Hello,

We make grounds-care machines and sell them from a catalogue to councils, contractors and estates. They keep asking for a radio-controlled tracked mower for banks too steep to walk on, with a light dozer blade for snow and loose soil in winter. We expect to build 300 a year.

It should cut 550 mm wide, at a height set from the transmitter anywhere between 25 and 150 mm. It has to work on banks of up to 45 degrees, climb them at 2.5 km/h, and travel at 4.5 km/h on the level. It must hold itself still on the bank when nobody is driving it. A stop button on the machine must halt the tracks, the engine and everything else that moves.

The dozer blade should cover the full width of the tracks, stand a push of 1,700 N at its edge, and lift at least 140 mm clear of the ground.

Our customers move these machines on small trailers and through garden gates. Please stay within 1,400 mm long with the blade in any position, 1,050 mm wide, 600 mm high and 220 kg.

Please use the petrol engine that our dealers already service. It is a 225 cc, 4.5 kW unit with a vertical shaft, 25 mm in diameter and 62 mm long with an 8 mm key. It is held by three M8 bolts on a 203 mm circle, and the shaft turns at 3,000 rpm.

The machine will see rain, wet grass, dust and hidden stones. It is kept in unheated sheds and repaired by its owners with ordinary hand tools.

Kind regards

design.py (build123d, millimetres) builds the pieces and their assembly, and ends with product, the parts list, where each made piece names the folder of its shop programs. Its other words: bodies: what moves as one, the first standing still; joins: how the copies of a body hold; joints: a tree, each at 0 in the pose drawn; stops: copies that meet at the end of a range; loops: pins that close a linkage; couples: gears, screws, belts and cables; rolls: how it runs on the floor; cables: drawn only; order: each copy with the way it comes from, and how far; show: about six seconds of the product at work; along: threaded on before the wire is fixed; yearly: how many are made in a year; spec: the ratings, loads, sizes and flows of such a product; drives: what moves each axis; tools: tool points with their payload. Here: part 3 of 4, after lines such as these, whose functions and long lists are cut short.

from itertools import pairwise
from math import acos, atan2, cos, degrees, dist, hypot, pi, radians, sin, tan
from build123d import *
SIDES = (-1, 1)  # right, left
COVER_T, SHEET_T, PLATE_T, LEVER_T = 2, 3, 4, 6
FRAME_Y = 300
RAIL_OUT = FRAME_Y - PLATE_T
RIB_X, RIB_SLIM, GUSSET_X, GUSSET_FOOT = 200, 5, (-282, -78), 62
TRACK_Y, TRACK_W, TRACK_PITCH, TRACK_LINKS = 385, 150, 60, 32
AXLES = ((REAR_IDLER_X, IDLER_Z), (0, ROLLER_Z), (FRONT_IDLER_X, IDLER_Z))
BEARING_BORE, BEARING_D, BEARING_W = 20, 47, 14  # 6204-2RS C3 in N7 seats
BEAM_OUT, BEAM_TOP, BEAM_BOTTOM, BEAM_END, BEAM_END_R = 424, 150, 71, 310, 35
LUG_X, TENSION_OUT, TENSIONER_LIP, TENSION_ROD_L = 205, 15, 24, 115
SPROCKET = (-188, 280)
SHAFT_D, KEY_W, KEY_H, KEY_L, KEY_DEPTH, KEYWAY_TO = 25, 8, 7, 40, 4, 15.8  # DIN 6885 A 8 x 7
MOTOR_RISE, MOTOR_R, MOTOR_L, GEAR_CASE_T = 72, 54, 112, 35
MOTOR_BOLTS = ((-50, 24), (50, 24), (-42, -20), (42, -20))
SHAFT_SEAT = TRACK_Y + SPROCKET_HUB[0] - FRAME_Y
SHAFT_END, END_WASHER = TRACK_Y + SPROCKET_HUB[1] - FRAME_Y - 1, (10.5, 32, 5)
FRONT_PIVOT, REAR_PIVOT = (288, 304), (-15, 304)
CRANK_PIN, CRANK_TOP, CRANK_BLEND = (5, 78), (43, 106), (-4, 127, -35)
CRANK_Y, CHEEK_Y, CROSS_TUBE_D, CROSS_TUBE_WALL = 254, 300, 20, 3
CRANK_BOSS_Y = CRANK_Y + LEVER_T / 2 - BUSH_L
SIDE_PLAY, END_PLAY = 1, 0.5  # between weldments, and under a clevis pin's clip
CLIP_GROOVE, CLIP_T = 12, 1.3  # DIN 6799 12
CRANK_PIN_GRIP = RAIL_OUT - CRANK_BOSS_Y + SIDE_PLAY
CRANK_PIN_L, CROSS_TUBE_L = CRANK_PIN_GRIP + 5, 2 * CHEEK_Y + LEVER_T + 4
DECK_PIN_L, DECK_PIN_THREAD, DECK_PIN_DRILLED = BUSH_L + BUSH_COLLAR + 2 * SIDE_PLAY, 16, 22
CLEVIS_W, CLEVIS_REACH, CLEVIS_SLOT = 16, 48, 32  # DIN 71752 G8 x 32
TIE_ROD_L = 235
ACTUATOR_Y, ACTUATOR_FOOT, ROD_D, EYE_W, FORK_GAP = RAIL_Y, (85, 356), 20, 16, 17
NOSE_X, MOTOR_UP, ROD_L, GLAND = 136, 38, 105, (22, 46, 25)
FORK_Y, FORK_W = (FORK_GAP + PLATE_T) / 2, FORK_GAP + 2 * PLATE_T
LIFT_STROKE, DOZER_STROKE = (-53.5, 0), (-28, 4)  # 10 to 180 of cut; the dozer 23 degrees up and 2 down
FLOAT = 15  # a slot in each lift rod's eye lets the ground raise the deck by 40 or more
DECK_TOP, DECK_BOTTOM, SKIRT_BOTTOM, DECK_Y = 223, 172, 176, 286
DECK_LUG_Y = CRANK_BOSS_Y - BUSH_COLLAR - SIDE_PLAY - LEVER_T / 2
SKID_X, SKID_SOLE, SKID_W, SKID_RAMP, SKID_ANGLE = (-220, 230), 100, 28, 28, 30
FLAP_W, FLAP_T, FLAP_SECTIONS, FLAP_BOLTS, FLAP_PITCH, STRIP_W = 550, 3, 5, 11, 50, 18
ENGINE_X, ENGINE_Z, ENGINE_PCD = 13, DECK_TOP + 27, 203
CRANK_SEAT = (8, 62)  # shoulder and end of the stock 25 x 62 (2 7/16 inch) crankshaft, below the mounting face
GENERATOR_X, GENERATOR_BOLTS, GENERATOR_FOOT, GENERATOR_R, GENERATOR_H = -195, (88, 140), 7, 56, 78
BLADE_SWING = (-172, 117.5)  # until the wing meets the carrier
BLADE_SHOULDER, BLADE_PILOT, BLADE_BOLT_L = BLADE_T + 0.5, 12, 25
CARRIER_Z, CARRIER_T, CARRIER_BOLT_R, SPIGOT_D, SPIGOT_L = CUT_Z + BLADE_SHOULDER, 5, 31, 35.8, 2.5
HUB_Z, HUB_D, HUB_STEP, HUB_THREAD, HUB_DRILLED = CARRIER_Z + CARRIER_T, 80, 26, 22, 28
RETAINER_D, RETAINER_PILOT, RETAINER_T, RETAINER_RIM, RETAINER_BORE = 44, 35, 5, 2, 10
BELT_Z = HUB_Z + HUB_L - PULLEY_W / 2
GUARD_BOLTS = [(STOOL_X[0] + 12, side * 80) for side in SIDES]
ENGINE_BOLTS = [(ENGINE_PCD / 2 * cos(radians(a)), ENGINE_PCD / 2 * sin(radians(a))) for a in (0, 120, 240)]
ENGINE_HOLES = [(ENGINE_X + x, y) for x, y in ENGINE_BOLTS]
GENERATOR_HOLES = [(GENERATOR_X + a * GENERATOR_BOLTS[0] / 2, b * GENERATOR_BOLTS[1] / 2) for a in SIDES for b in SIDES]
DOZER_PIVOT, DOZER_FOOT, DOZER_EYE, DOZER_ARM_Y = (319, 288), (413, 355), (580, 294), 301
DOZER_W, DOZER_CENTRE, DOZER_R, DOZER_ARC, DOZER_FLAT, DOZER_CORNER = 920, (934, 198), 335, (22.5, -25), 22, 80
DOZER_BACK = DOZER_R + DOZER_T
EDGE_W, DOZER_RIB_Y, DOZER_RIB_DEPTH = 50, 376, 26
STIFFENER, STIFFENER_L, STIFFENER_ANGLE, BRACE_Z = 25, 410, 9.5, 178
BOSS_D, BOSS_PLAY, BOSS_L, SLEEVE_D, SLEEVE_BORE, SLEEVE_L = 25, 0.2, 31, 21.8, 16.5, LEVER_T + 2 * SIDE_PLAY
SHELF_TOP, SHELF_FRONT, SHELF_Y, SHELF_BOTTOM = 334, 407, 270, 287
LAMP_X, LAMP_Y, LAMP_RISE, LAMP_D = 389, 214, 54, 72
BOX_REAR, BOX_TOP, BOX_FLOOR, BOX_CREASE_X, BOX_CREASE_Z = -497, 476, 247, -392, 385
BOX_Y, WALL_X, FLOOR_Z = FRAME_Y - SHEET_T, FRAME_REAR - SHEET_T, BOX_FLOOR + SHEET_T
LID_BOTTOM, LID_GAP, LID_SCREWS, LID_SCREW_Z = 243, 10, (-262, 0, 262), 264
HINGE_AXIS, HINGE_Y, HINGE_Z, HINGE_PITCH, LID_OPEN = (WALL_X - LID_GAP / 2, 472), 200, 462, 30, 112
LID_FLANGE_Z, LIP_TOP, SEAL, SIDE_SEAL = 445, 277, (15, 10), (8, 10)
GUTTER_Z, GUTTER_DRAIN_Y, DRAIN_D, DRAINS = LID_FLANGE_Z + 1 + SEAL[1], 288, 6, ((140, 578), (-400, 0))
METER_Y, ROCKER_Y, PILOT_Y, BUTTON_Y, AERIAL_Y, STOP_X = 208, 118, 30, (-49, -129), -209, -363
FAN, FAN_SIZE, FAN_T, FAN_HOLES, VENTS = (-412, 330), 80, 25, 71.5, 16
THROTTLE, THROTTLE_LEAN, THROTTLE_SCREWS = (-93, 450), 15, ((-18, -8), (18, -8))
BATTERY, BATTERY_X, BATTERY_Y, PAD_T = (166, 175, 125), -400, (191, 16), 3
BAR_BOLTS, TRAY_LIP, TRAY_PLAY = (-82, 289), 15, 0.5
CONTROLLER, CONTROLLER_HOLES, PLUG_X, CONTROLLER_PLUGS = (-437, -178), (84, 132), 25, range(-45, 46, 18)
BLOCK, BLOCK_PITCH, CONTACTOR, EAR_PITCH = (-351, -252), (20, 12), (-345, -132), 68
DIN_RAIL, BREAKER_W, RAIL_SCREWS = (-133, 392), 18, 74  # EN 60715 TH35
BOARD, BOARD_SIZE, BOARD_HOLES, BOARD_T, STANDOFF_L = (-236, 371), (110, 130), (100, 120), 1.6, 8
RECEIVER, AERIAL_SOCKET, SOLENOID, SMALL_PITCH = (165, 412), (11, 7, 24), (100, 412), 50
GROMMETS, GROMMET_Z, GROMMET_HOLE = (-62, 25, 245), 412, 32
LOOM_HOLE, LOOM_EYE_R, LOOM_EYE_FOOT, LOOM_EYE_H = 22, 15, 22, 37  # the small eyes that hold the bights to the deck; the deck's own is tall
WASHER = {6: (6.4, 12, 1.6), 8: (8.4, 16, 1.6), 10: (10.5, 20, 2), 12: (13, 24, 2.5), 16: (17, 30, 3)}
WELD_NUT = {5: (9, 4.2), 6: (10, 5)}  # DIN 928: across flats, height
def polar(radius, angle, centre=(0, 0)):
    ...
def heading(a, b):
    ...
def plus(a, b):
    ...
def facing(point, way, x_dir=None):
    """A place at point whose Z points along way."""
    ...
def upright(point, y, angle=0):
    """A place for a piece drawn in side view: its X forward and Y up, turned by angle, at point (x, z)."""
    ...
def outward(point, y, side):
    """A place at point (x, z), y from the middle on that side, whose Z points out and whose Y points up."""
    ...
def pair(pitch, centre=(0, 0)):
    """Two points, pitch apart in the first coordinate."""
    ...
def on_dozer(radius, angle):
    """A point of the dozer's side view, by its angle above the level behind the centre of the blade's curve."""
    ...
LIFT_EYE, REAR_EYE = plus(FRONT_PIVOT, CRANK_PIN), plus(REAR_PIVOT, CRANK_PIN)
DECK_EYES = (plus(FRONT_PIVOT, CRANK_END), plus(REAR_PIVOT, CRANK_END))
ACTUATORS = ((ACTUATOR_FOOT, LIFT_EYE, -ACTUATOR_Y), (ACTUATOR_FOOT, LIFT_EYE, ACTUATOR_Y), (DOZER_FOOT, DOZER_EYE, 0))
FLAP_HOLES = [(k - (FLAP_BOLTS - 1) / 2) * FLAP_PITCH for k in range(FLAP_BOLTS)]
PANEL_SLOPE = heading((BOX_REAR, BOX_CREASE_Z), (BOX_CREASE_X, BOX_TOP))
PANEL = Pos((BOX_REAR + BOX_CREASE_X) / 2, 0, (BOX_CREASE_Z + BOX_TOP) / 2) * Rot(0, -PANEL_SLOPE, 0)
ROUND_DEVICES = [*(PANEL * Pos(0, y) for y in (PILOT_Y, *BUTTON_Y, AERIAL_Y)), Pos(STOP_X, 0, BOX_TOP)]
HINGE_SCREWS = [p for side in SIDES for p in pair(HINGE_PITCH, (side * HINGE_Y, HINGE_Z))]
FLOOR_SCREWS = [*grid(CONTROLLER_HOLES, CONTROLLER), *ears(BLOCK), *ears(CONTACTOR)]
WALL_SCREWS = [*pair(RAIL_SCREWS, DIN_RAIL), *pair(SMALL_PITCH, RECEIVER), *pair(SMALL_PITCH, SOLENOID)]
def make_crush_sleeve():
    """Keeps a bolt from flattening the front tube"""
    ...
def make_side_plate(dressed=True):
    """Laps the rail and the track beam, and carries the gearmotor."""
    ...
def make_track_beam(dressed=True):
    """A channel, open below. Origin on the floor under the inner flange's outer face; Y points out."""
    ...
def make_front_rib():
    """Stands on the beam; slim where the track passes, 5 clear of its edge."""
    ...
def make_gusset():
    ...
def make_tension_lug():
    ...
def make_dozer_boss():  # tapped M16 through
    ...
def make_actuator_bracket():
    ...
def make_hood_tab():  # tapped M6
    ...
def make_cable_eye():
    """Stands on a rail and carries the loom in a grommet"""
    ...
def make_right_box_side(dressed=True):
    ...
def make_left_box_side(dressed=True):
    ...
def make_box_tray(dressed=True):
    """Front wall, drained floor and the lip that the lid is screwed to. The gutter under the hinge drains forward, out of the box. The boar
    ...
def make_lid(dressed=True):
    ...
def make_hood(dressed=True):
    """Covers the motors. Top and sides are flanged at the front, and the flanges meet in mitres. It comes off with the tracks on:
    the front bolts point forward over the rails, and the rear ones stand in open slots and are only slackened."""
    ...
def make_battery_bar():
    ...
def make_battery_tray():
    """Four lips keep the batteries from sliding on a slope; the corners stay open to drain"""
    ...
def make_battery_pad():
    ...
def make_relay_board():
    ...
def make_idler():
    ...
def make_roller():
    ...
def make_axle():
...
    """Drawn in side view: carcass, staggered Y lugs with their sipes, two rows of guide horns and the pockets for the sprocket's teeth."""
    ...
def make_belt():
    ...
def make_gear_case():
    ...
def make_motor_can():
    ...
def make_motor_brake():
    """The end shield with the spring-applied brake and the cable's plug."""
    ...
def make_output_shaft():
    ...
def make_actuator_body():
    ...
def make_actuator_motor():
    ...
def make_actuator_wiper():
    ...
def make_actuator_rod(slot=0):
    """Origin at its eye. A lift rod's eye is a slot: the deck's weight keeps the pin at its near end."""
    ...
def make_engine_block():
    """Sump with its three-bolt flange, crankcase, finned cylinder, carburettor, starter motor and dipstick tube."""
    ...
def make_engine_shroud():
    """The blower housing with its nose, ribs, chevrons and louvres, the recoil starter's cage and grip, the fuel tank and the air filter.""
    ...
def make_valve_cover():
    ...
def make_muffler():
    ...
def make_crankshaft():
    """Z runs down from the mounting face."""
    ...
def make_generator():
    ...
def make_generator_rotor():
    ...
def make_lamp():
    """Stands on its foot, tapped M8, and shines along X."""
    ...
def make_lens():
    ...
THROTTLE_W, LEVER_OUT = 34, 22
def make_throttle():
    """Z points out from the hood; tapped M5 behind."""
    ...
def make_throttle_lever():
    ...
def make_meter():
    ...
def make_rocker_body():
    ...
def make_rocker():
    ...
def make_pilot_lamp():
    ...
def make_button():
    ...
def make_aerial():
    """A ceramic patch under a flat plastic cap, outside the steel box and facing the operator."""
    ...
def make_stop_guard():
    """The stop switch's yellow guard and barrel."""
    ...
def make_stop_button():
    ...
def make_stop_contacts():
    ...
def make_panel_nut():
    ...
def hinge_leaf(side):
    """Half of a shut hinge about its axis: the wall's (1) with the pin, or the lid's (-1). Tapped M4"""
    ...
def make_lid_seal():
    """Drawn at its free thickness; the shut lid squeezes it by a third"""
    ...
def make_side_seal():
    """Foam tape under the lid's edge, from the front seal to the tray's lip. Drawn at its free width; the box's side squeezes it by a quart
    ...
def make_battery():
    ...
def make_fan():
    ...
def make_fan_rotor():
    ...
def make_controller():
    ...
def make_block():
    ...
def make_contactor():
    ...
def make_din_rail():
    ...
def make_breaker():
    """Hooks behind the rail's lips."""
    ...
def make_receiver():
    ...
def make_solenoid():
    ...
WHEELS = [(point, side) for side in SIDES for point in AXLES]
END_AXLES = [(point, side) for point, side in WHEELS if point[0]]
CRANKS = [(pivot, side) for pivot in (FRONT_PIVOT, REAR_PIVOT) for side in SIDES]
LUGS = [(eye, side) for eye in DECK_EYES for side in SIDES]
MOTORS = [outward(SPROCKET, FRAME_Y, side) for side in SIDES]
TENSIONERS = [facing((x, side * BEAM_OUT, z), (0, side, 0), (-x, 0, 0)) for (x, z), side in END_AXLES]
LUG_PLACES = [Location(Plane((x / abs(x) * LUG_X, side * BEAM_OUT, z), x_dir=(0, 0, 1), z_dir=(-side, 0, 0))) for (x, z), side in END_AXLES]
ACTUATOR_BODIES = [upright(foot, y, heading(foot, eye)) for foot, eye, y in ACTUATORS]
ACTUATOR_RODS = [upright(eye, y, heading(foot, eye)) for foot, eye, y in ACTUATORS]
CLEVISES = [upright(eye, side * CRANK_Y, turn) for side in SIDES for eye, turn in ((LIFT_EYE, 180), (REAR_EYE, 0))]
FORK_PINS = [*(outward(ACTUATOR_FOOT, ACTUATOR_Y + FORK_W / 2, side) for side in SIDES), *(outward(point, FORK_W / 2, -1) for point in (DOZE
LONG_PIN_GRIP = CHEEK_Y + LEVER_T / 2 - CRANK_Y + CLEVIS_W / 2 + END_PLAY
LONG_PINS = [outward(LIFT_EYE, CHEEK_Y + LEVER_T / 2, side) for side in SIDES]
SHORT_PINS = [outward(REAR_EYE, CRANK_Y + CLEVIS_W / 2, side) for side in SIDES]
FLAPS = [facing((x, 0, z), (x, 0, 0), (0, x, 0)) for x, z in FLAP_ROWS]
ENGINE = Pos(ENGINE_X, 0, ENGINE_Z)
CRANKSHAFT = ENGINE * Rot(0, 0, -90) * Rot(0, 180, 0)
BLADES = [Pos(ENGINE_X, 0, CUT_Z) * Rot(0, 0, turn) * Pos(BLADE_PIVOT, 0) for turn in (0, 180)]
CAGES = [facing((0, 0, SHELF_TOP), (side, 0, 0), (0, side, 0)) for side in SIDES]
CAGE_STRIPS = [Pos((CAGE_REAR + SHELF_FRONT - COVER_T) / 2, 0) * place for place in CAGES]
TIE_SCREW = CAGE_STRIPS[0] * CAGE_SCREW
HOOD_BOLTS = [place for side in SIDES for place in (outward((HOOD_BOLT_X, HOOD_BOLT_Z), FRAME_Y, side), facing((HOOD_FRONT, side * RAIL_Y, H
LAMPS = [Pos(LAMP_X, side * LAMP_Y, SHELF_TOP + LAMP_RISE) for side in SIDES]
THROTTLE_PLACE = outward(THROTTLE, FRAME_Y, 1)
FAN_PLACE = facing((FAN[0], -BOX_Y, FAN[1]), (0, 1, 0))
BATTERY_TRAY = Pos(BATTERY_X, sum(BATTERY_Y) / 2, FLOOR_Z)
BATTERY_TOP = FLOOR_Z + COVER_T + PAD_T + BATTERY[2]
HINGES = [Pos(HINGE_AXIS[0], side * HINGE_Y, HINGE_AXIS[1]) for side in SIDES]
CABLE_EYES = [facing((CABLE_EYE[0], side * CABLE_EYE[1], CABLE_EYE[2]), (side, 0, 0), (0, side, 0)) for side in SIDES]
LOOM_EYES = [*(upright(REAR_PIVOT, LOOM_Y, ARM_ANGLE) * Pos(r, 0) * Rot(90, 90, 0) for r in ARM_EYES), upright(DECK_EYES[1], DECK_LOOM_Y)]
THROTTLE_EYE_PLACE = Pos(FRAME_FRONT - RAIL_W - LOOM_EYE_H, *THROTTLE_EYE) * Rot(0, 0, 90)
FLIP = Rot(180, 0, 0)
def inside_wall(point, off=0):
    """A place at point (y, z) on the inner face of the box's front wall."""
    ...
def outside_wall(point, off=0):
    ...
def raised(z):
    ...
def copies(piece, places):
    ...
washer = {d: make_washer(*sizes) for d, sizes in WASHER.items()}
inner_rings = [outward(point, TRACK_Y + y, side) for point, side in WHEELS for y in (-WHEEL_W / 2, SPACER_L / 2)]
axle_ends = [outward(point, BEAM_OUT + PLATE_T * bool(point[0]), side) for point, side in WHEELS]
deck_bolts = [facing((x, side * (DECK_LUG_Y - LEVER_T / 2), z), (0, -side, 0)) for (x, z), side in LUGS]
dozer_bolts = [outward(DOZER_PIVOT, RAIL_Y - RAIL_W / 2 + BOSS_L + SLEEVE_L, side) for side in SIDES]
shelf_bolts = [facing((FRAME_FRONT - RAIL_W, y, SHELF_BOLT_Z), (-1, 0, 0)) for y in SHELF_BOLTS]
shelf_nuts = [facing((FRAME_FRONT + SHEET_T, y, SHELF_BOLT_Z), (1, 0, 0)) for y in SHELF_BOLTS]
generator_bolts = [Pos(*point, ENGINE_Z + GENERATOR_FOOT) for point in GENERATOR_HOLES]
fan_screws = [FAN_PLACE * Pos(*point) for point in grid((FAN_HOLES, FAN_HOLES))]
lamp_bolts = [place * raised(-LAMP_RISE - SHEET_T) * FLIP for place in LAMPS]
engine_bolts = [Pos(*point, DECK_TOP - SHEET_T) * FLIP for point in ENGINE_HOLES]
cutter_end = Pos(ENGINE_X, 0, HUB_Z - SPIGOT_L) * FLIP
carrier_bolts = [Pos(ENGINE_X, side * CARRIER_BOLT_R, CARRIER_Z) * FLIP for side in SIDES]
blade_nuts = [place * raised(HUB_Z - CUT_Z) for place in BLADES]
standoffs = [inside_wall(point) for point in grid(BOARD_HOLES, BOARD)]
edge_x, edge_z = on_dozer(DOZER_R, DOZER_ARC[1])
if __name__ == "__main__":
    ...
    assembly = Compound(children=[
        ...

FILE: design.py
        *copies(make_side_plate(), [upright((0, 0), side * (FRAME_Y - PLATE_T / 2)) for side in SIDES]),  # Side plate
        *copies(make_track_beam(), [Pos(0, side * FRAME_Y) * Rot(0, 0, 90 - 90 * side) for side in SIDES]),  # Track beam
        *copies(make_front_rib(), [facing((RIB_X, side * FRAME_Y, BEAM_TOP), (side, 0, 0), (0, side, 0)) for side in SIDES]),  # Front rib
        *copies(make_gusset(), [facing((x, side * FRAME_Y, BEAM_TOP), (side, 0, 0), (0, side, 0)) for side in SIDES for x in GUSSET_X]),  # Gusset
        *copies(make_tension_lug(), LUG_PLACES),  # Tension lug
        *copies(make_dozer_boss(), [place * raised(-SLEEVE_L) for place in dozer_bolts]),  # Dozer boss
        *copies(make_actuator_bracket(), [upright(ACTUATOR_FOOT, side * ACTUATOR_Y + k * FORK_Y) for side in SIDES for k in SIDES]),  # Actuator bracket
        *copies(make_hood_tab(), [place * raised(-COVER_T - LEVER_T / 2) for place in HOOD_BOLTS]),  # Hood tab
        *copies(make_cable_eye(), CABLE_EYES),  # Cable eye
        THROTTLE_EYE_PLACE * make_loom_eye(),  # Throttle eye-1
        *copies(make_dozer_bracket(), [upright(DOZER_FOOT, side * FORK_Y) for side in SIDES]),  # Dozer bracket
        upright((0, 0), SHEET_T / 2 - FRAME_Y) * make_right_box_side(),  # Right box side-1
        upright((0, 0), FRAME_Y - SHEET_T / 2) * make_left_box_side(),  # Left box side-1
        Pos() * make_box_tray(),  # Box tray-1
        *copies(make_weld_nut(5), [facing((BOX_REAR + COVER_T + SHEET_T, y, LID_SCREW_Z), (1, 0, 0)) for y in LID_SCREWS]),  # Lid nut
        *copies(make_weld_nut(6), [Pos(BATTERY_X, y, FLOOR_Z) for y in BAR_BOLTS]),  # Battery nut

        *copies(make_idler(), [outward(point, TRACK_Y, side) for point, side in END_AXLES]),  # Idler
        *copies(make_roller(), [outward(AXLES[1], TRACK_Y, side) for side in SIDES]),  # Roller
        *copies(make_washer(BEARING_BORE, 28.6, BEARING_W), inner_rings),  # Bearing inner ring
        *copies(make_washer(28.7, BEARING_D, BEARING_W), inner_rings),  # Bearing outer ring
        *copies(make_axle(), [outward(point, FRAME_Y + PLATE_T, side) for point, side in WHEELS]),  # Axle
        *copies(make_spacer(), [place * raised(BEARING_W) for place in inner_rings]),  # Spacer
        *copies(washer[12], axle_ends),  # Axle washer
        *copies(make_bolt(12, 25), [place * raised(WASHER[12][2]) for place in axle_ends]),  # Axle bolt
        *copies(make_button_screw(25), [outward(point, FRAME_Y, side) * FLIP for point, side in WHEELS]),  # Axle screw
        *copies(make_tensioner(), TENSIONERS),  # Tensioner
        *copies(make_rod(10, TENSION_ROD_L), [place * facing((TENSIONER_LIP, 0, TENSION_OUT), (-1, 0, 0)) for place in TENSIONERS]),  # Tension rod
        *copies(make_nut(10), [facing((x / abs(x) * (LUG_X + k * LEVER_T / 2), side * (BEAM_OUT + TENSION_OUT), z), (k * x, 0, 0), (0, 0, 1)) for (x, z), side in END_AXLES for k in (1, -1)]),  # Tension nut
        *copies(make_track(), [upright((0, 0), side * TRACK_Y) for side in SIDES]),  # Track

        *copies(make_gear_case(), MOTORS),  # Gear case
        *copies(make_motor_can(), MOTORS),  # Motor can
        *copies(make_motor_brake(), MOTORS),  # Motor brake
        *copies(make_output_shaft(), MOTORS),  # Output shaft
        *copies(make_bolt(8, 50), [place * Pos(*point, -PLATE_T) * FLIP for place in MOTORS for point in MOTOR_BOLTS]),  # Motor bolt
        *copies(make_nut(8, lock=True), [place * Pos(*point, GEAR_CASE_T) for place in MOTORS for point in MOTOR_BOLTS]),  # Motor nut
        *copies(make_key(), [place * Pos(0, SHAFT_D / 2 - KEY_DEPTH, (SHAFT_SEAT + SHAFT_END) / 2) for place in MOTORS]),  # Sprocket key
        *copies(make_sprocket(), [outward(SPROCKET, TRACK_Y, side) * Rot(0, 0, 90) for side in SIDES]),  # Sprocket
        *copies(make_washer(*END_WASHER), [place * raised(SHAFT_END + 1) for place in MOTORS]),  # End washer
        *copies(make_bolt(10, 25), [place * raised(SHAFT_END + 1 + END_WASHER[2]) for place in MOTORS]),  # Sprocket bolt

        *copies(make_front_crank(), [upright(FRONT_PIVOT, side * CRANK_Y) for side in SIDES]),  # Front crank
        *copies(make_cheek(), [upright(FRONT_PIVOT, side * CHEEK_Y) for side in SIDES]),  # Cheek
        upright(plus(FRONT_PIVOT, CRANK_TOP), 0) * make_cross_tube(),  # Cross tube-1
        *copies(make_tube_plug(), [outward(plus(FRONT_PIVOT, CRANK_TOP), CROSS_TUBE_L / 2, side) for side in SIDES]),  # Tube plug
        *copies(make_rear_crank(), [upright(REAR_PIVOT, side * CRANK_Y) for side in SIDES]),  # Rear crank
        *copies(make_crank_boss(), [outward(point, CRANK_BOSS_Y, side) for (pivot, side), (eye, _) in zip(CRANKS, LUGS) for point in (pivot, eye)]),  # Crank boss
        *copies(make_bush(), [place for (pivot, side), (eye, _) in zip(CRANKS, LUGS) for place in (outward(pivot, CRANK_Y + LEVER_T / 2, side), outward(eye, CRANK_BOSS_Y, side) * FLIP)]),  # Bush
        *copies(make_crank_pin(), [outward(pivot, RAIL_OUT, side) for pivot, side in CRANKS]),  # Crank pin
        *copies(make_clip(CLIP_GROOVE, 23, CLIP_T), [outward(pivot, RAIL_OUT - CRANK_PIN_GRIP - CLIP_T, side) * Rot(0, 0, -90) for pivot, side in CRANKS]),  # Crank clip
        *copies(make_deck_pin(), [outward(eye, CRANK_Y + LEVER_T / 2 + SIDE_PLAY, side) for eye, side in LUGS]),  # Deck pin
        *copies(washer[10], deck_bolts),  # Deck washer
        *copies(make_bolt(10, 20), [place * raised(WASHER[10][2]) for place in deck_bolts]),  # Deck bolt
        *copies(make_clevis(), CLEVISES),  # Clevis
        *copies(make_nut(8, height=4), [place * facing((CLEVIS_REACH, 0, 0), (1, 0, 0)) for place in CLEVISES]),  # Clevis nut
        *copies(make_rod(8, TIE_ROD_L), [facing(((LIFT_EYE[0] + REAR_EYE[0] + TIE_ROD_L) / 2, side * CRANK_Y, LIFT_EYE[1]), (1, 0, 0)) for side in SIDES]),  # Tie rod
        *copies(make_actuator_body(), ACTUATOR_BODIES[:2]),  # Actuator body
        *copies(make_actuator_motor(), ACTUATOR_BODIES[:2]),  # Actuator motor
        *copies(make_actuator_wiper(), ACTUATOR_BODIES[:2]),  # Actuator wiper
        *copies(make_actuator_rod(FLOAT), ACTUATOR_RODS[:2]),  # Actuator rod
        ACTUATOR_BODIES[2] * make_actuator_body(),  # Dozer actuator body-1
        ACTUATOR_BODIES[2] * make_actuator_motor(),  # Dozer actuator motor-1
        ACTUATOR_BODIES[2] * make_actuator_wiper(),  # Dozer actuator wiper-1
        ACTUATOR_RODS[2] * make_actuator_rod(),  # Dozer actuator rod-1
        *copies(make_clevis_pin(FORK_W + END_PLAY), FORK_PINS),  # Fork pin
        *copies(make_clevis_pin(LONG_PIN_GRIP), LONG_PINS),  # Long pin
        *copies(make_clevis_pin(CLEVIS_W + END_PLAY), SHORT_PINS),  # Short pin
        *copies(make_clip(6, 12, 0.7), [place * raised(-grip - 0.7) * Rot(0, 0, -90) for places, grip in ((FORK_PINS, FORK_W + END_PLAY), (LONG_PINS, LONG_PIN_GRIP), (SHORT_PINS, CLEVIS_W + END_PLAY)) for place in places]),  # Pin clip

        Pos() * make_deck(),  # Deck-1
        *copies(make_deck_side(), [upright((0, 0), side * (DECK_Y - SHEET_T / 2)) for side in SIDES]),  # Deck side
        *copies(make_skid(), [Pos(x, side * (DECK_Y - SHEET_T - SKID_W / 2), DECK_BOTTOM) for x in SKID_X for side in SIDES]),  # Skid
        raised(DECK_TOP) * make_engine_stool(),  # Engine stool-1
        *copies(make_crush_sleeve(), [Pos(*point, ENGINE_Z) for point in ENGINE_HOLES]),  # Engine sleeve
        *copies(make_weld_nut(6), [Pos(*point, ENGINE_Z - SHEET_T) * FLIP for point in GENERATOR_HOLES + GUARD_BOLTS]),  # Stool nut
        *copies(make_deck_lug(), [upright(eye, side * DECK_LUG_Y) for eye, side in LUGS]),  # Deck lug
        *copies(make_loom_eye(), LOOM_EYES[:2]),  # Loom eye
        LOOM_EYES[2] * make_deck_eye(),  # Deck eye-1
        *copies(make_backing_strip(), [place * raised(-2 * SHEET_T) for place in FLAPS]),  # Backing strip
        FLAPS[0] * make_front_flap(),  # Front flap-1
        FLAPS[1] * make_flap(),  # Flap-1
        *copies(make_flap_strip(), [place * raised(FLAP_T) for place in FLAPS]),  # Flap strip
        *copies(make_bolt(6, 12), [place * Pos(y, 0, FLAP_T + SHEET_T) for place in FLAPS for y in FLAP_HOLES]),  # Flap bolt
        ENGINE * make_engine_block(),  # Engine block-1
        ENGINE * make_engine_shroud(),  # Engine shroud-1
        ENGINE * make_valve_cover(),  # Valve cover-1
        ENGINE * make_muffler(),  # Muffler-1
        CRANKSHAFT * make_crankshaft(),  # Crankshaft-1
        *copies(washer[8], engine_bolts),  # Engine washer
        *copies(make_bolt(8, 50), [place * raised(WASHER[8][2]) for place in engine_bolts]),  # Engine bolt
        Pos(GENERATOR_X, 0, ENGINE_Z) * make_generator(),  # Generator-1
        Pos(GENERATOR_X, 0, ENGINE_Z) * make_generator_rotor(),  # Generator rotor-1
        *copies(washer[6], generator_bolts),  # Generator washer
        *copies(make_bolt(6, 20), [place * raised(WASHER[6][2]) for place in generator_bolts]),  # Generator bolt
        raised(BELT_Z) * make_belt(),  # Belt-1
        raised(DECK_TOP) * make_belt_guard(),  # Belt guard-1
        *copies(make_bolt(6, 12), [Pos(*point, ENGINE_Z + COVER_T) for point in GUARD_BOLTS]),  # Guard bolt
        CRANKSHAFT * Pos(0, SHAFT_D / 2 - KEY_DEPTH, sum(CRANK_SEAT) / 2) * make_key(),  # Cutter key-1
        Pos(ENGINE_X, 0, HUB_Z) * make_cutter_hub(),  # Cutter hub-1
        Pos(ENGINE_X, 0, CARRIER_Z) * make_carrier(),  # Carrier-1
        *copies(washer[8], carrier_bolts),  # Carrier washer
        *copies(make_bolt(8, 25), [place * raised(WASHER[8][2]) for place in carrier_bolts]),  # Carrier bolt
        cutter_end * make_retainer(),  # Retainer-1
        cutter_end * raised(RETAINER_T) * make_bolt(9.525, 31.75, (14.3, 6)),  # Cutter bolt-1
        *copies(make_blade(), BLADES),  # Blade
        *copies(make_blade_bolt(), [place * FLIP for place in BLADES]),  # Blade bolt
        *copies(washer[10], blade_nuts),  # Blade washer
        *copies(make_nut(10, lock=True), [place * raised(WASHER[10][2]) for place in blade_nuts]),  # Blade nut

        Pos() * make_dozer_blade(),  # Dozer blade-1
        Pos(edge_x, 0, edge_z) * Rot(0, 90 + DOZER_ARC[1], 0) * make_dozer_edge(),  # Dozer edge-1
        *copies(make_dozer_rib(), [upright((0, 0), side * DOZER_RIB_Y) for side in SIDES]),  # Dozer rib
        *copies(make_dozer_arm(), [upright(DOZER_PIVOT, side * DOZER_ARM_Y) for side in SIDES]),  # Dozer arm
        *copies(make_dozer_brace(), [raised(BRACE_Z) * Rot(90 - 90 * side, 0, 0) for side in SIDES]),  # Dozer brace
        upright(on_dozer(DOZER_BACK + STIFFENER / 2, STIFFENER_ANGLE), 0, -STIFFENER_ANGLE) * make_stiffener(),  # Stiffener-1
        *copies(make_dozer_lug(), [upright(DOZER_EYE, side * FORK_Y) for side in SIDES]),  # Dozer lug
        *copies(make_dozer_sleeve(), [place * raised(-SLEEVE_L) for place in dozer_bolts]),  # Dozer sleeve
        *copies(washer[16], dozer_bolts),  # Dozer washer
        *copies(make_bolt(16, 35), [place * raised(WASHER[16][2]) for place in dozer_bolts]),  # Dozer bolt

        Pos() * make_shelf(),  # Shelf-1
        *copies(make_lamp_cage(), CAGE_STRIPS),  # Lamp cage
        TIE_SCREW * make_screw(5, 10),  # Cage screw-1
        TIE_SCREW * raised(-COVER_T) * FLIP * make_nut(5, lock=True),  # Cage nut-1
        *copies(make_lamp_grille(), [Pos(SHELF_FRONT - COVER_T / 2, 0) * place for place in CAGES]),  # Lamp grille
        *copies(make_lamp(), LAMPS),  # Lamp
        *copies(make_lens(), LAMPS),  # Lens
        *copies(washer[8], lamp_bolts),  # Lamp washer
        *copies(make_bolt(8, 16), [place * raised(WASHER[8][2]) for place in lamp_bolts]),  # Lamp bolt
        *copies(make_bolt(10, 50), shelf_bolts),  # Shelf bolt
        *copies(washer[10], shelf_nuts),  # Shelf washer
        *copies(make_nut(10, lock=True), [place * raised(WASHER[10][2]) for place in shelf_nuts]),  # Shelf nut

        Pos() * make_hood(),  # Hood-1
        *copies(make_bolt(6, 8), HOOD_BOLTS),  # Hood bolt
        THROTTLE_PLACE * make_throttle(),  # Throttle-1
        THROTTLE_PLACE * raised(LEVER_OUT) * Rot(0, 0, THROTTLE_LEAN) * make_throttle_lever(),  # Throttle lever-1
        *copies(make_screw(5, 12), [THROTTLE_PLACE * Pos(*point, -COVER_T) * FLIP for point in THROTTLE_SCREWS]),  # Throttle screw
        Pos() * make_lid(),  # Lid-1
        *copies(make_screw(5, 10), [facing((BOX_REAR, y, LID_SCREW_Z), (-1, 0, 0)) for y in LID_SCREWS]),  # Lid screw
        inside_wall((0, GUTTER_Z - SEAL[1] / 2)) * make_lid_seal(),  # Lid seal-1
        *copies(make_side_seal(), [upright((0, 0), side * (BOX_Y - SIDE_SEAL[0] / 4)) for side in SIDES]),  # Side seal
        *copies(hinge_leaf(1), HINGES),  # Wall leaf
        *copies(hinge_leaf(-1), HINGES),  # Lid leaf
        *copies(make_bolt(4, 6), [inside_wall(point, LID_GAP + COVER_T) for point in HINGE_SCREWS]),  # Leaf bolt
        *copies(make_screw(4, 8), [outside_wall(point) for point in HINGE_SCREWS]),  # Hinge screw
        PANEL * Pos(0, METER_Y) * make_meter(),  # Meter-1
        PANEL * Pos(0, ROCKER_Y) * make_rocker_body(),  # Light switch-1
        PANEL * Pos(0, ROCKER_Y) * make_rocker(),  # Rocker-1
        ROUND_DEVICES[0] * make_pilot_lamp(),  # Pilot lamp-1
        ROUND_DEVICES[1] * make_button(),  # Power switch-1
        ROUND_DEVICES[2] * make_button(),  # Charging socket-1
        ROUND_DEVICES[3] * make_aerial(),  # Aerial-1
        ROUND_DEVICES[4] * make_stop_guard(),  # Stop switch-1
        ROUND_DEVICES[4] * make_stop_button(),  # Stop button-1
        ROUND_DEVICES[4] * make_stop_contacts(),  # Stop contacts-1
        *copies(make_panel_nut(), [place * raised(-COVER_T) * FLIP for place in ROUND_DEVICES]),  # Panel nut

        BATTERY_TRAY * make_battery_tray(),  # Battery tray-1
        BATTERY_TRAY * raised(COVER_T) * make_battery_pad(),  # Battery pad-1
        *copies(make_battery(), [Pos(BATTERY_X, y, BATTERY_TOP - BATTERY[2]) for y in BATTERY_Y]),  # Battery
        Pos(BATTERY_X, sum(BAR_BOLTS) / 2, BATTERY_TOP) * make_battery_bar(),  # Battery bar-1
        *copies(make_bolt(6, 140), [Pos(BATTERY_X, y, BATTERY_TOP + PLATE_T) for y in BAR_BOLTS]),  # Battery bolt
        Pos(*CONTROLLER, FLOOR_Z) * make_controller(),  # Controller-1
        Pos(*BLOCK, FLOOR_Z) * make_block(),  # Distribution block-1
        Pos(*CONTACTOR, FLOOR_Z) * make_contactor(),  # Contactor-1
        *copies(make_screw(4, 12), [Pos(*point, FLOOR_Z + 3) for point in FLOOR_SCREWS]),  # Floor screw
        *copies(make_nut(4, lock=True), [Pos(*point, BOX_FLOOR) * FLIP for point in FLOOR_SCREWS]),  # Floor nut
        inside_wall(DIN_RAIL) * make_din_rail(),  # Breaker rail-1
        inside_wall(DIN_RAIL) * Pos(BREAKER_W, 0) * make_breaker(),  # Board breaker-1
        inside_wall(DIN_RAIL) * make_breaker(),  # Charge breaker-1
        inside_wall(DIN_RAIL) * Pos(-BREAKER_W, 0) * make_breaker(),  # Drive breaker-1
        inside_wall(RECEIVER) * make_receiver(),  # Receiver-1
        outside_wall(SOLENOID) * make_solenoid(),  # Starter solenoid-1
        *copies(make_screw(4, 12), [*(inside_wall(point, off) for point, off in zip(WALL_SCREWS, (1, 1, 3, 3))), *(outside_wall(point, 3) for point in WALL_SCREWS[4:])]),  # Wall screw
        *copies(make_nut(4, lock=True), [*map(outside_wall, WALL_SCREWS[:4]), *map(inside_wall, WALL_SCREWS[4:])]),  # Wall nut
        *copies(make_standoff(), standoffs),  # Standoff
        inside_wall(BOARD, STANDOFF_L) * make_relay_board(),  # Relay board-1

        *copies(make_screw(3, 6), [place * raised(STANDOFF_L + BOARD_T) for place in standoffs]),  # Board screw
        *copies(make_grommet(), [*(outside_wall((y, GROMMET_Z), -SHEET_T) for y in GROMMETS), *(place * raised(-SHEET_T / 2) for place in CABLE_EYES)]),  # Grommet
        *copies(make_grommet(LOOM_HOLE), [place * raised(-SHEET_T / 2) for place in (*LOOM_EYES, THROTTLE_EYE_PLACE)]),  # Loom grommet
        FAN_PLACE * make_fan(),  # Fan-1
        FAN_PLACE * make_fan_rotor(),  # Fan rotor-1
        *copies(make_screw(4, 35), [place * raised(-SHEET_T) * FLIP for place in fan_screws]),  # Fan screw
        *copies(make_nut(4, lock=True), [place * raised(FAN_T) for place in fan_screws]),  # Fan nut
    ])


# ---------------------------------------------------------------- the product

BLUE, BLACK, ZINC = "#1f33a6 paint", "black paint", "zinc steel"
MILD, STRUCTURAL, DEEP_DRAW, TURNING = "mild steel S235", "structural steel S355", "steel DC01", "free-cutting steel 11SMnPb30"
SIDE_NAMES = ("right", "left")
WHEEL_NAMES = [f"{side} {what}" for side in SIDE_NAMES for what in ("rear idler", "roller", "front idler")]
WHEEL_COPIES = ["Idler-1", "Roller-1", "Idler-2", "Idler-3", "Roller-2", "Idler-4"]
X, Y, Z = [1, 0, 0], [0, 1, 0], [0, 0, 1]
REAR, RIGHT, UNDER = [-1, 0, 0], [0, -1, 0], [0, 0, -1]


def named(piece, *numbers):
    return [f"{piece}-{k}" for k in numbers]


def first(count, *pieces):
    return [f"{piece}-{k + 1}" for piece in pieces for k in range(count)]


def made(material, finish, *pieces, **more):
    return {piece: {"folder": piece.lower().replace(" ", "_"), "material": material, "finish": finish, **more} for piece in pieces}


def thread(d, pitch, start, end, male=False):
    return {"male": male, "d": d, "pitch": pitch, "from": list(start), "to": list(end)}


def unit(name, finish, grams, material, *threads):
    return {"bought": name, "finish": finish, "grams": grams, "material": material, **({"threads": list(threads)} if threads else {})}


def put(names, way=None, travel=60):
    return {"put": names if isinstance(names, list) else [names], **({"from": way, "travel": travel} if way else {})}


def group(name, *steps):
    return {"group": name, "steps": list(steps)}


def at(point, y):
    return [point[0], y, point[1]]


def hinge(name, on, moves, point, axis=Y, **more):
    return {"name": name, "type": "hinge", "on": on, "moves": moves, "at": point, "axis": axis, **more}


def along(foot, eye):
    return at(polar(1, heading(foot, eye)), 0)


GEARMOTOR = "brushless motor 24 V 750 W at 3000 rpm (4800 at most) with spur gearbox 38:1, Hall sensors and 5 N m spring-applied brake"
ACTUATOR = "linear actuator 24 V 3 A 1500 N 10 mm/s, stroke 65, lost motion 15, self-locking lead screw that holds 4500 N, two adjustable limit switches, IP66"
DOZER_ACTUATOR = "linear actuator 24 V 4 A 5000 N 5 mm/s, stroke 35, steel gears, self-locking lead screw in a bronze nut that holds 10000 N both ways, two adjustable limit switches, IP66"
ENGINE_UNIT = "vertical-shaft four-stroke petrol engine 225 cc 4.5 kW, shaft 25 x 62, 24 V starter and recoil, 1.2 l tank"
GENERATOR = "permanent-magnet generator 28 V 70 A at 3800 rpm with regulator and SPZ 71 pulley"
HINGE = "friction hinge 50 mm 4 N m, die-cast leaves tapped M4"
PANEL_THREAD = thread(22, 1, (0, 0, 0), (0, 0, -14), male=True)

# A bought unit is drawn by its outside, in a few pieces of one material each; their grams together are the unit's, inside included
PIECES = {
    **made(MILD, BLUE, "Right rail", "Left rail", "Front tube", "Crush sleeve", "Rear tube", "Rail cap", "Track beam", "Gusset", "Tension lug", "Dozer boss",
           "Actuator bracket", "Hood tab", "Cable eye", "Right box side", "Left box side", "Box tray", "Shelf"),
    **made(STRUCTURAL, BLUE, "Side plate", "Front rib", "Dozer bracket"),
    **made(DEEP_DRAW, BLUE, "Lid", "Hood", "Lamp cage", "Lamp grille", "Battery tray"),
    **made(MILD, BLACK, "Crank boss", "Cheek", "Cross tube", "Deck", "Deck side", "Skid", "Engine stool", "Deck lug", "Flap strip", "Backing strip", "Battery bar"),
    **made(MILD, BLACK, "Engine sleeve", folder="crush_sleeve"),
    **made(DEEP_DRAW, BLACK, "Belt guard"),
    **made(STRUCTURAL, BLACK, "Front crank", "Rear crank", "Dozer blade", "Dozer rib", "Dozer arm", "Dozer brace", "Stiffener", "Dozer lug"),
    **made(STRUCTURAL, ZINC, "Carrier"),
    **made("wear steel 450 HB", BLACK, "Dozer edge"),
    **made("ductile iron", BLACK, "Idler", "Roller", "Sprocket"),
    **made(MILD, ZINC, "Tensioner"),
    **made(TURNING, ZINC, "Spacer", "Dozer sleeve", "Crank pin", "Deck pin"),
    **made("steel C45", ZINC, "Axle", "Cutter hub", "Retainer"),
    **made("alloy steel 42CrMo4", "blackened steel", "Blade"),
    **made("phosphor bronze", "bronze", "Bush"),
    **made("rubber NR", "#3a342c rubber", "Front flap", "Flap"),
    **made("rubber EPDM", "black rubber", "Battery pad"),
    **made("FR4", "green", "Relay board"),
    **made(MILD, BLACK, "Loom eye", "Deck eye"),
    **made(MILD, BLUE, "Throttle eye", folder="loom_eye"),
    # Bolts are class 8.8. All screws and bolts without a lock nut go in with medium thread locker, except the three that shut the lid
    **{piece: {"bought": name} for name, pieces in {
        "ROD M10x115": ("Tension rod",), "ROD M8x235": ("Tie rod",),
        "ISO4017 M4x6": ("Leaf bolt",), "ISO4017 M6x8": ("Hood bolt",), "ISO4017 M6x12": ("Flap bolt", "Guard bolt"), "ISO4017 M6x20": ("Generator bolt",), "ISO4017 M6x140": ("Battery bolt",),
        "ISO4017 M8x16": ("Lamp bolt",), "ISO4017 M8x25": ("Carrier bolt",), "ISO4017 M8x50": ("Motor bolt", "Engine bolt"),
        "ISO4017 M10x20": ("Deck bolt",), "ISO4017 M10x25": ("Sprocket bolt",), "ISO4017 M10x50": ("Shelf bolt",), "ISO4017 M12x25": ("Axle bolt",), "ISO4017 M16x35": ("Dozer bolt",),
        "ISO7045 M3x6": ("Board screw",), "ISO7045 M4x8": ("Hinge screw",), "ISO7045 M4x12": ("Floor screw", "Wall screw"), "ISO7045 M4x35": ("Fan screw",),
        "ISO7045 M5x10": ("Lid screw", "Cage screw"), "ISO7045 M5x12": ("Throttle screw",),
        "ISO4032 M10": ("Tension nut",), "ISO4035 M8": ("Clevis nut",), "ISO10511 M4": ("Fan nut", "Floor nut", "Wall nut"), "ISO7040 M5": ("Cage nut",), "ISO7040 M8": ("Motor nut",), "ISO7040 M10": ("Blade nut", "Shelf nut"),
        "ISO7089 M6": ("Generator washer",), "ISO7089 M8": ("Lamp washer", "Engine washer", "Carrier washer"), "ISO7089 M10": ("Deck washer", "Shelf washer", "Blade washer"),
        "ISO7089 M12": ("Axle washer",), "ISO7089 M16": ("Dozer washer",),
        "DIN6799 6": ("Pin clip",), "DIN6799 12": ("Crank clip",)}.items() for piece in pieces},
    **{nut: unit(f"square weld nut DIN 928 M{d}, plain", colour, grams, "steel", thread(d, pitch, (0, 0, 0), (0, 0, WELD_NUT[d][1])))
       for nut, colour, d, pitch, grams in (("Lid nut", BLUE, 5, 0.8, 2), ("Battery nut", BLUE, 6, 1, 3), ("Stool nut", BLACK, 6, 1, 3))},
    "Axle screw": unit("flanged button head screw M12 x 25, class 10.9", ZINC, 34, "steel", thread(12, 1.75, (0, 0, 0), (0, 0, -25), male=True)),
    "Bearing inner ring": unit("sealed ball bearing 6204-2RS C3", "steel", 33, "steel"),
    "Bearing outer ring": unit("sealed ball bearing 6204-2RS C3", "steel", 73, "steel"),
    "Track": unit(f"rubber track belt {TRACK_W} x {TRACK_PITCH} x {TRACK_LINKS} with steel cords and core bars", "#262626 rubber", 11500, "rubber"),
    "Belt": unit("cogged V-belt XPZ 670", "black rubber", 45, "rubber"),
    "Gear case": unit(GEARMOTOR, "aluminium", 2700, "aluminium"),
    "Motor can": unit(GEARMOTOR, BLACK, 3900, "steel"),
    "Motor brake": unit(GEARMOTOR, "aluminium", 900, "aluminium"),
    "Output shaft": unit(GEARMOTOR, "steel", 390, "steel", thread(10, 1.5, (0, 0, SHAFT_END), (0, 0, SHAFT_END - 30))),
    "Sprocket key": unit("parallel key DIN 6885 A 8 x 7 x 40", "steel", 16, "steel"),
    "Cutter key": unit("parallel key DIN 6885 A 8 x 7 x 40", "steel", 16, "steel"),
    "End washer": unit("shaft end washer 10.5 x 32 x 5", ZINC, 28, "steel"),
    "Cutter bolt": unit("hexagon bolt 3/8-24 UNF x 1 1/4 grade 8", ZINC, 26, "steel", thread(9.525, 1.058, (0, 0, 0), (0, 0, -31.75), male=True)),
    "Blade bolt": unit("mower blade shoulder bolt M10, shoulder 16 x 4.5, pilot 12 x 4.5, class 10.9", ZINC, 41, "steel", thread(10, 1.5, (0, 0, 0.5 - BLADE_SHOULDER - CARRIER_T), (0, 0, -BLADE_BOLT_L), male=True)),
    "Clevis": unit("clevis DIN 71752 G8 x 32", "brass", 55, "steel", thread(8, 1.25, (CLEVIS_REACH, 0, 0), (CLEVIS_SLOT, 0, 0))),
    "Fork pin": unit("grooved clevis pin 8 x 28, class 8.8", ZINC, 14, "steel"),
    "Long pin": unit("grooved clevis pin 8 x 60, class 8.8", ZINC, 27, "steel"),
    "Short pin": unit("grooved clevis pin 8 x 19, class 8.8", ZINC, 10, "steel"),
    "Tube plug": unit("ribbed plug for tube 20 x 3", "black rubber", 2, "TPE"),
    "Actuator body": unit(ACTUATOR, "aluminium", 480, "aluminium"),
    "Actuator motor": unit(ACTUATOR, "#59636b paint", 330, "steel"),
    "Actuator wiper": unit(ACTUATOR, "black plastic", 10, "PA6"),
    "Actuator rod": unit(ACTUATOR, "aluminium", 130, "stainless steel"),
    "Dozer actuator body": unit(DOZER_ACTUATOR, "aluminium", 620, "aluminium"),
    "Dozer actuator motor": unit(DOZER_ACTUATOR, "#59636b paint", 400, "steel"),
    "Dozer actuator wiper": unit(DOZER_ACTUATOR, "black plastic", 10, "PA6"),
    "Dozer actuator rod": unit(DOZER_ACTUATOR, "aluminium", 180, "stainless steel"),
    "Engine block": unit(ENGINE_UNIT, "#55575a paint", 12000, "aluminium", *(thread(8, 1.25, (*p, 0), (*p, 20)) for p in ENGINE_BOLTS)),
    "Engine shroud": unit(ENGINE_UNIT, "#2e2e2e plastic", 2400, "PA6"),
    "Valve cover": unit(ENGINE_UNIT, ZINC, 150, "steel"),
    "Muffler": unit(ENGINE_UNIT, "blackened steel", 800, "steel"),
    "Crankshaft": unit(ENGINE_UNIT, "steel", 690, "steel", thread(9.525, 1.058, (0, 0, CRANK_SEAT[1]), (0, 0, CRANK_SEAT[1] - 30))),
    "Generator": unit(GENERATOR, "aluminium", 4000, "aluminium"),
    "Generator rotor": unit(GENERATOR, "steel", 560, "steel"),
    "Lamp": unit("LED work lamp 24 V 18 W, 72 round, IP67", BLACK, 220, "aluminium", thread(8, 1.25, (0, 0, -LAMP_RISE), (0, 0, 15 - LAMP_RISE))),
    "Lens": unit("LED work lamp 24 V 18 W, 72 round, IP67", "#dfe3e6 plastic", 15, "PC"),
    "Throttle": unit("throttle control with friction brake and Bowden cable", "black plastic", 120, "PA6", *(thread(5, 0.8, (*p, 0), (*p, 12)) for p in THROTTLE_SCREWS)),
    "Throttle lever": unit("throttle control with friction brake and Bowden cable", "black plastic", 40, "PA6"),
    **{leaf: unit(HINGE, BLACK, 30, "zinc", *(thread(4, 0.7, *[(side * x, y, HINGE_Z - HINGE_AXIS[1]) for x in (LID_GAP / 2, 0.5)]) for y, _ in pair(HINGE_PITCH))) for leaf, side in (("Wall leaf", 1), ("Lid leaf", -1))},
    "Lid seal": unit("self-adhesive closed-cell EPDM foam tape 10 x 15", "black rubber", 12, "foam"),
    "Side seal": unit("self-adhesive closed-cell EPDM foam tape 8 x 10", "black rubber", 4, "foam"),
    "Meter": unit("battery meter 24 V, snap-in", "#3c4442 plastic", 22, "ABS"),
    "Light switch": unit("rocker switch KCD4 24 V 16 A, snap-in", "black plastic", 14, "PA6"),
    "Rocker": unit("rocker switch KCD4 24 V 16 A, snap-in", "#e8401c plastic", 2, "PC"),
    "Pilot lamp": unit("pilot lamp AD16-22 24 V green", "#10c060 plastic", 18, "PC", PANEL_THREAD),
    "Power switch": unit("latching stainless push switch 22 mm 24 V 5 A", "stainless steel", 30, "stainless steel", PANEL_THREAD),
    "Charging socket": unit("stainless charging socket 22 mm with flush cap, 24 V 3 A", "stainless steel", 30, "stainless steel", PANEL_THREAD),
    "Aerial": unit("flat panel-mount patch aerial 2.4 GHz, 22 mm, IP67, with coaxial lead", "#5a5c60 plastic", 12, "PA6", PANEL_THREAD),
    "Stop switch": unit("emergency stop switch 22 mm with guard", "#ffc010 plastic", 35, "PA6", PANEL_THREAD),
    "Stop button": unit("emergency stop switch 22 mm with guard", "#d82020 plastic", 10, "PA6"),
    "Stop contacts": unit("snap-on contact block 1 NC + 1 NO 24 V 10 A", "black plastic", 30, "PA6"),
    "Panel nut": unit("panel nut M22 x 1", "black plastic", 2, "PA6", thread(22, 1, (0, 0, 0), (0, 0, 5))),
    "Battery": unit("sealed lead-acid battery 12 V 30 Ah", "#1f6f6b plastic", 8800, "ABS"),
    "Controller": unit("dual brushless motor controller 24 V 2 x 60 A with field weakening and brake outputs", "black paint", 900, "aluminium"),
    "Distribution block": unit("two-pole distribution block 150 A", "white plastic", 140, "PA6"),
    "Contactor": unit("DC contactor 24 V 200 A", "black plastic", 190, "PA6"),
    "Breaker rail": unit("DIN rail TH35 x 7.5, 90 long", ZINC, 32, "steel"),
    "Drive breaker": unit("DC circuit breaker 24 V 100 A, one pole", "white plastic", 130, "PA6"),
    "Charge breaker": unit("DC circuit breaker 24 V 80 A, one pole", "white plastic", 130, "PA6"),
    "Board breaker": unit("DC circuit breaker 24 V 16 A, one pole", "white plastic", 110, "PA6"),
    "Receiver": unit("radio receiver 2.4 GHz 5 V, ten channels with failsafe", "black plastic", 20, "ABS"),
    "Starter solenoid": unit("starter solenoid 24 V 100 A", "brass", 210, "steel"),
    "Standoff": unit("male-female standoff M3 x 8", "brass", 2, "brass", thread(3, 0.5, (0, 0, 0), (0, 0, -5), male=True), thread(3, 0.5, (0, 0, STANDOFF_L), (0, 0, STANDOFF_L - 6))),
    "Grommet": unit("rubber grommet 28 x 32 x 3", "black rubber", 3, "rubber"),
    "Loom grommet": unit("rubber grommet 18 x 22 x 3", "black rubber", 2, "rubber"),
    "Fan": unit("axial fan 80 x 25 with brushless motor 24 V 2 W", "black plastic", 55, "PBT"),
    "Fan rotor": unit("axial fan 80 x 25 with brushless motor 24 V 2 W", "black plastic", 25, "PBT"),
}
for piece, threads in {
    "Dozer boss": [thread(16, 2, (0, 0, 0), (0, 0, -BOSS_L))],
    "Deck pin": [thread(10, 1.5, (0, 0, -DECK_PIN_L), (0, 0, DECK_PIN_THREAD - DECK_PIN_L))],
}.items():
    PIECES[piece]["threads"] = threads

FRONT_CRANK = [*first(2, "Front crank", "Cheek", "Long pin"), "Cross tube-1", *first(2, "Tube plug"), *first(4, "Crank boss", "Bush"), *named("Pin clip", 5, 6)]
ENGINE_PARTS = first(1, "Engine block", "Engine shroud", "Valve cover", "Muffler")
DOZER_PARTS = [*first(1, "Dozer blade", "Dozer edge", "Stiffener"), *first(2, "Dozer rib", "Dozer arm", "Dozer brace", "Dozer lug")]
PANEL_DEVICES = first(1, "Pilot lamp", "Power switch", "Charging socket", "Aerial")
LID_SCREW_NAMES, LID_SCREW_OUT = [f"lid screw {k}" for k in (1, 2, 3)], 13 * 360  # 13 turns of M5 free a screw
ACTUATOR_NAMES = ("right lift", "left lift", "dozer")
BREAKERS = first(1, "Board breaker", "Charge breaker", "Drive breaker")


def actuator(k, parts=("body", "motor", "wiper", "rod")):
    return [f"Actuator {part}-{k}" if k < 3 else f"Dozer actuator {part}-1" for part in parts]


def tie_rod(k):
    return [f"Tie rod-{k}", *named("Clevis", 2 * k - 1, 2 * k), *named("Clevis nut", 2 * k - 1, 2 * k)]


BODIES = {
    "frame": ["Right rail-1"],
    **{f"{side} sprocket": [f"{piece}-{k}" for piece in ("Sprocket", "Output shaft", "Sprocket key", "End washer", "Sprocket bolt")] for k, side in enumerate(SIDE_NAMES, 1)},
    **{name: [copy, *named("Bearing outer ring", 2 * k + 1, 2 * k + 2)] for k, (name, copy) in enumerate(zip(WHEEL_NAMES, WHEEL_COPIES))},
    "front crank": FRONT_CRANK,
    **{f"{side} rear crank": [f"Rear crank-{k}", *(f"{piece}-{2 * k + n}" for piece in ("Crank boss", "Bush") for n in (3, 4))] for k, side in enumerate(SIDE_NAMES, 1)},
    **{f"{side} tie rod": [*tie_rod(k), f"Short pin-{k}", f"Pin clip-{k + 6}"] for k, side in enumerate(SIDE_NAMES, 1)},
    **{f"{name} actuator": actuator(k)[:-1] for k, name in enumerate(ACTUATOR_NAMES, 1)},
    **{f"{name} rod": actuator(k)[-1:] for k, name in enumerate(ACTUATOR_NAMES, 1)},
    "deck": [*first(1, "Deck", "Engine stool", "Generator", "Belt", "Belt guard", "Front flap", "Flap"), *ENGINE_PARTS, *first(2, "Deck side", "Backing strip", "Flap strip", "Guard bolt"),
             *first(3, "Engine sleeve", "Engine washer", "Engine bolt"), *first(6, "Stool nut"), *first(2 * FLAP_BOLTS, "Flap bolt"),
             *first(4, "Skid", "Deck lug", "Deck pin", "Deck washer", "Deck bolt", "Generator washer", "Generator bolt"), "Deck eye-1", "Loom grommet-3"],
    "cutter": [*first(1, "Crankshaft", "Cutter key", "Cutter hub", "Carrier", "Retainer", "Cutter bolt"), *first(2, "Carrier washer", "Carrier bolt", "Blade bolt", "Blade washer", "Blade nut")],
    "blade 1": ["Blade-1"], "blade 2": ["Blade-2"], "generator rotor": ["Generator rotor-1"],
    "dozer": [*DOZER_PARTS, "Fork pin-4", "Pin clip-4"],
    "lid": [*first(1, "Lid", "Meter", "Light switch", "Rocker", "Stop switch", "Stop contacts"), *PANEL_DEVICES, *first(5, "Panel nut"), *first(2, "Lid leaf", "Side seal"), *first(4, "Leaf bolt")],
    **{name: [f"Lid screw-{k}"] for k, name in enumerate(LID_SCREW_NAMES, 1)},
    "throttle lever": ["Throttle lever-1"], "stop button": ["Stop button-1"], "fan rotor": ["Fan rotor-1"],
}
BODIES["left rear crank"] += first(2, "Loom eye", "Loom grommet")

JOINTS = [
    *(hinge(f"{name} track", "frame", f"{name} sprocket", at(SPROCKET, side * TRACK_Y)) for name, side in zip(SIDE_NAMES, SIDES)),
    *(hinge(name, "frame", name, at(point, side * TRACK_Y)) for name, (point, side) in zip(WHEEL_NAMES, WHEELS)),
    hinge("front crank", "frame", "front crank", at(FRONT_PIVOT, -CRANK_Y)),
    hinge("deck", "front crank", "deck", at(DECK_EYES[0], -CRANK_Y)),
    *(hinge(f"{name} rear crank", "frame", f"{name} rear crank", at(REAR_PIVOT, side * CRANK_Y)) for name, side in zip(SIDE_NAMES, SIDES)),
    *(hinge(f"{name} tie rod", "front crank", f"{name} tie rod", at(LIFT_EYE, side * CRANK_Y)) for name, side in zip(SIDE_NAMES, SIDES)),
    hinge("dozer", "frame", "dozer", at(DOZER_PIVOT, -DOZER_ARM_Y)),
    *(hinge(f"{name} swivel", "frame", f"{name} actuator", at(foot, y)) for name, (foot, eye, y) in zip(ACTUATOR_NAMES, ACTUATORS)),
    *({"name": f"{name} stroke", "type": "slide", "on": f"{name} actuator", "moves": f"{name} rod", "at": at(polar(NOSE_X, heading(foot, eye), foot), y), "axis": along(foot, eye), "range": list(stroke)}
      for name, (foot, eye, y), stroke in zip(ACTUATOR_NAMES, ACTUATORS, (LIFT_STROKE, LIFT_STROKE, DOZER_STROKE))),
    hinge("cutter", "deck", "cutter", [ENGINE_X, 0, ENGINE_Z], UNDER),
    *(hinge(f"blade {k}", "cutter", f"blade {k}", list(place.position), Z, range=list(BLADE_SWING), holds_by="load") for k, place in enumerate(BLADES, 1)),  # their spin holds them out
    hinge("generator", "deck", "generator rotor", [GENERATOR_X, 0, ENGINE_Z], UNDER),
    hinge("throttle", "frame", "throttle lever", at(THROTTLE, FRAME_Y + LEVER_OUT), range=[-45, 15], holds_by=["Throttle-1", "Throttle lever-1"]),
    *({"name": name, "type": "screw", "on": "frame", "moves": name, "at": [BOX_REAR, y, LID_SCREW_Z], "axis": REAR, "pitch": 0.8, "range": [0, LID_SCREW_OUT], "comes_out": True} for name, y in zip(LID_SCREW_NAMES, LID_SCREWS)),
    hinge("lid", "frame", "lid", at(HINGE_AXIS, -HINGE_Y), range=[0, LID_OPEN], holds_by=["Wall leaf-1", "Lid leaf-1"], after={name: LID_SCREW_OUT for name in LID_SCREW_NAMES}),
    {"name": "stop", "type": "slide", "on": "lid", "moves": "stop button", "at": [STOP_X, 0, BOX_TOP], "axis": Z, "range": [-6, 0], "holds_by": ["Stop switch-1", "Stop button-1"]},
    hinge("fan", "frame", "fan rotor", at(FAN, FAN_T / 2 - BOX_Y)),
]

LOOPS = [
    *({"between": [f"{name} tie rod", f"{name} rear crank"], "at": at(REAR_EYE, side * CRANK_Y), "axis": Y} for name, side in zip(SIDE_NAMES, SIDES)),
    *({"between": [f"{name} rear crank", "deck"], "at": at(DECK_EYES[1], side * CRANK_Y), "axis": Y} for name, side in zip(SIDE_NAMES, SIDES)),
    *({"between": [f"{name} rod", body], "at": at(eye, y), "axis": Y} for name, body, (foot, eye, y) in zip(ACTUATOR_NAMES, ("front crank", "front crank", "dozer"), ACTUATORS)),
]


def welds(*pairs):
    return [[a, b, "weld"] for a, others in pairs for b in others]


def side_welds(k):
    rail, box = f"{SIDE_NAMES[k - 1].title()} rail-1", f"{SIDE_NAMES[k - 1].title()} box side-1"
    two, ribs = (2 * k - 1, 2 * k), [f"Front rib-{k}", *named("Gusset", 2 * k - 1, 2 * k)]
    return welds((rail, ["Front tube-1", f"Rail cap-{k}", f"Side plate-{k}", f"Dozer boss-{k}", f"Cable eye-{k}", f"Hood tab-{2 * k}", *named("Actuator bracket", *two)]), ("Front tube-1", [f"Dozer bracket-{k}"]),
                 (f"Side plate-{k}", ["Rear tube-1", f"Track beam-{k}", box, *ribs, f"Hood tab-{2 * k - 1}"]), (f"Track beam-{k}", [*ribs, *named("Tension lug", *two)]),
                 ("Box tray-1", [box, f"Battery nut-{k}"]),
                 ("Cross tube-1", [f"Front crank-{k}", f"Cheek-{k}"]), ("Deck-1", [f"Deck side-{k}", f"Backing strip-{k}", *named("Deck lug", k, k + 2)]), (f"Deck side-{k}", named("Skid", k, k + 2)),
                 (f"Front crank-{k}", named("Crank boss", *two)), (f"Rear crank-{k}", named("Crank boss", 2 * k + 3, 2 * k + 4)),
                 ("Dozer blade-1", [f"Dozer {part}-{k}" for part in ("rib", "arm", "brace", "lug")]), (f"Dozer arm-{k}", [f"Dozer brace-{k}"]), ("Stiffener-1", [f"Dozer lug-{k}"]),
                 ("Shelf-1", [f"Lamp grille-{k}", f"Lamp cage-{k}"]), (f"Lamp grille-{k}", [f"Lamp cage-{k}"]))


# All welds are MIG fillets; those on 2 mm sheet are stitched.
JOINS = [
    *side_welds(1), *side_welds(2),
    *welds(("Front tube-1", first(4, "Crush sleeve")), ("Rear tube-1", ["Box tray-1"]), ("Box tray-1", ["Battery tray-1", *first(3, "Lid nut")]), ("Deck-1", ["Engine stool-1"]),
           ("Engine stool-1", [*first(3, "Engine sleeve"), *first(6, "Stool nut")]), ("Dozer blade-1", ["Dozer edge-1", "Stiffener-1"]), *((f"Tensioner-{k}", [f"Tension rod-{k}"]) for k in range(1, 5))),
    *welds(("Rear crank-2", first(2, "Loom eye")), ("Deck-1", ["Deck eye-1"]), ("Front tube-1", ["Throttle eye-1"])),
    *([ring, wheel_copy, "press"] for k, wheel_copy in enumerate(WHEEL_COPIES) for ring in named("Bearing outer ring", 2 * k + 1, 2 * k + 2)),
    *([bush, lever, "press"] for k, lever in enumerate(first(2, "Front crank", "Rear crank")) for bush in named("Bush", 2 * k + 1, 2 * k + 2)),
    *([bush, boss, "press"] for bush, boss in zip(first(8, "Bush"), first(8, "Crank boss"))),
    *([plug, "Cross tube-1", "press"] for plug in first(2, "Tube plug")), ["Lid seal-1", "Box tray-1", "glue"], *([seal, "Lid-1", "glue"] for seal in first(2, "Side seal")),
    ["Meter-1", "Lid-1", "snap"], ["Light switch-1", "Lid-1", "snap"], ["Stop contacts-1", "Stop switch-1", "snap"],
    *([breaker, "Breaker rail-1", "snap"] for breaker in BREAKERS),
]


def ways(k):
    """Outward and inward on side k."""
    return [0, SIDES[k - 1], 0], [0, -SIDES[k - 1], 0]


def frame_steps(k):
    out, two, name = ways(k)[0], (2 * k - 1, 2 * k), SIDE_NAMES[k - 1].title()
    return [put(f"{name} rail-1", out), put(f"Rail cap-{k}", REAR), put(f"Dozer boss-{k}", out), put(f"Side plate-{k}", out), put(f"Track beam-{k}", out, 150),
            put([f"Front rib-{k}", *named("Gusset", *two), *named("Tension lug", *two)], out, 150), *(put(bracket, Z) for bracket in named("Actuator bracket", *two))]


def wheel_steps(w):
    out, inward = ways(1 + w // 3)
    rings = [[f"Bearing inner ring-{n}", f"Bearing outer ring-{n}"] for n in (2 * w + 1, 2 * w + 2)]
    end, lug = {0: REAR, 2: X}.get(w % 3), 2 * (w // 3) + w % 3 // 2 + 1
    steps = [group(WHEEL_NAMES[w], put(WHEEL_COPIES[w]), put(rings[0], inward), put(f"Spacer-{2 * w + 1}", out), put(rings[1], out), put(f"Axle-{w + 1}", inward, 130), put(f"Spacer-{2 * w + 2}", out)),
             put(f"@{WHEEL_NAMES[w]}", UNDER, 150)]
    if end:
        steps += [group(f"tensioner {lug}", put(f"Tensioner-{lug}"), put(f"Tension rod-{lug}", [-end[0], 0, 0]), put(f"Tension nut-{2 * lug - 1}", [-end[0], 0, 0], 100)),
                  put(f"@tensioner {lug}", end, 100), put(f"Tension nut-{2 * lug}", [-end[0], 0, 0])]
    return steps + [put(f"Axle screw-{w + 1}", inward, 40), put(f"Axle washer-{w + 1}", out, 40), put(f"Axle bolt-{w + 1}", out, 40)]


def drive_steps(k):
    (out, inward), four = ways(k), range(4 * k - 3, 4 * k + 1)
    return [put([f"{piece}-{k}" for piece in ("Gear case", "Motor can", "Motor brake", "Output shaft")], out, 260), put(named("Motor bolt", *four), inward), put(named("Motor nut", *four), out, 30),
            put(f"Sprocket key-{k}", Z, 15), *(put(f"{piece}-{k}", out) for piece in ("Sprocket", "End washer", "Sprocket bolt"))]


def bush_steps(n):
    out, inward = ways(2 - n % 2)
    return [put(named("Crank boss", 2 * n - 1, 2 * n), inward, 20), put(f"Bush-{2 * n - 1}", out, 30), put(f"Bush-{2 * n}", inward, 30), put(f"Deck pin-{n}", out, 40)]


def lift_steps(k):
    out = ways(k)[0]
    return [group(f"tie rod {k}", put(f"Tie rod-{k}"), *(put(f"{piece}-{2 * k - n}", way, 30) for n, way in ((1, X), (0, REAR)) for piece in ("Clevis nut", "Clevis"))),
            put(f"@tie rod {k}", Z, 150),
            put(f"Short pin-{k}", out, 30), put(f"Pin clip-{k + 6}", Z, 20),
            {"put": actuator(k), "path": [[-10, 0, 40], [0, 0, 100]]},
            put([f"Fork pin-{k}", f"Long pin-{k}"], out, 70), put(named("Pin clip", k, k + 4), Z, 20)]


PANEL_OUT, BEHIND_BLADE = at(polar(1, 90 + PANEL_SLOPE), 0), at(polar(1, 180 - STIFFENER_ANGLE), 0)
ORDER = [
    put("Front tube-1"), put(first(4, "Crush sleeve"), REAR, 40), put("Throttle eye-1", REAR), *(put(bracket, Z) for bracket in first(2, "Dozer bracket")), *frame_steps(1), *frame_steps(2),
    put("Rear tube-1", Z), put([*first(4, "Hood tab"), *first(2, "Cable eye")], Z), put("Box tray-1", REAR), put("Battery tray-1", Z, 250),
    put("Right box side-1", RIGHT), put("Left box side-1", Y), put(first(3, "Lid nut"), Z, 30), put(first(2, "Battery nut"), Z, 20),
    *(step for w in range(6) for step in wheel_steps(w)), *drive_steps(1), *drive_steps(2),
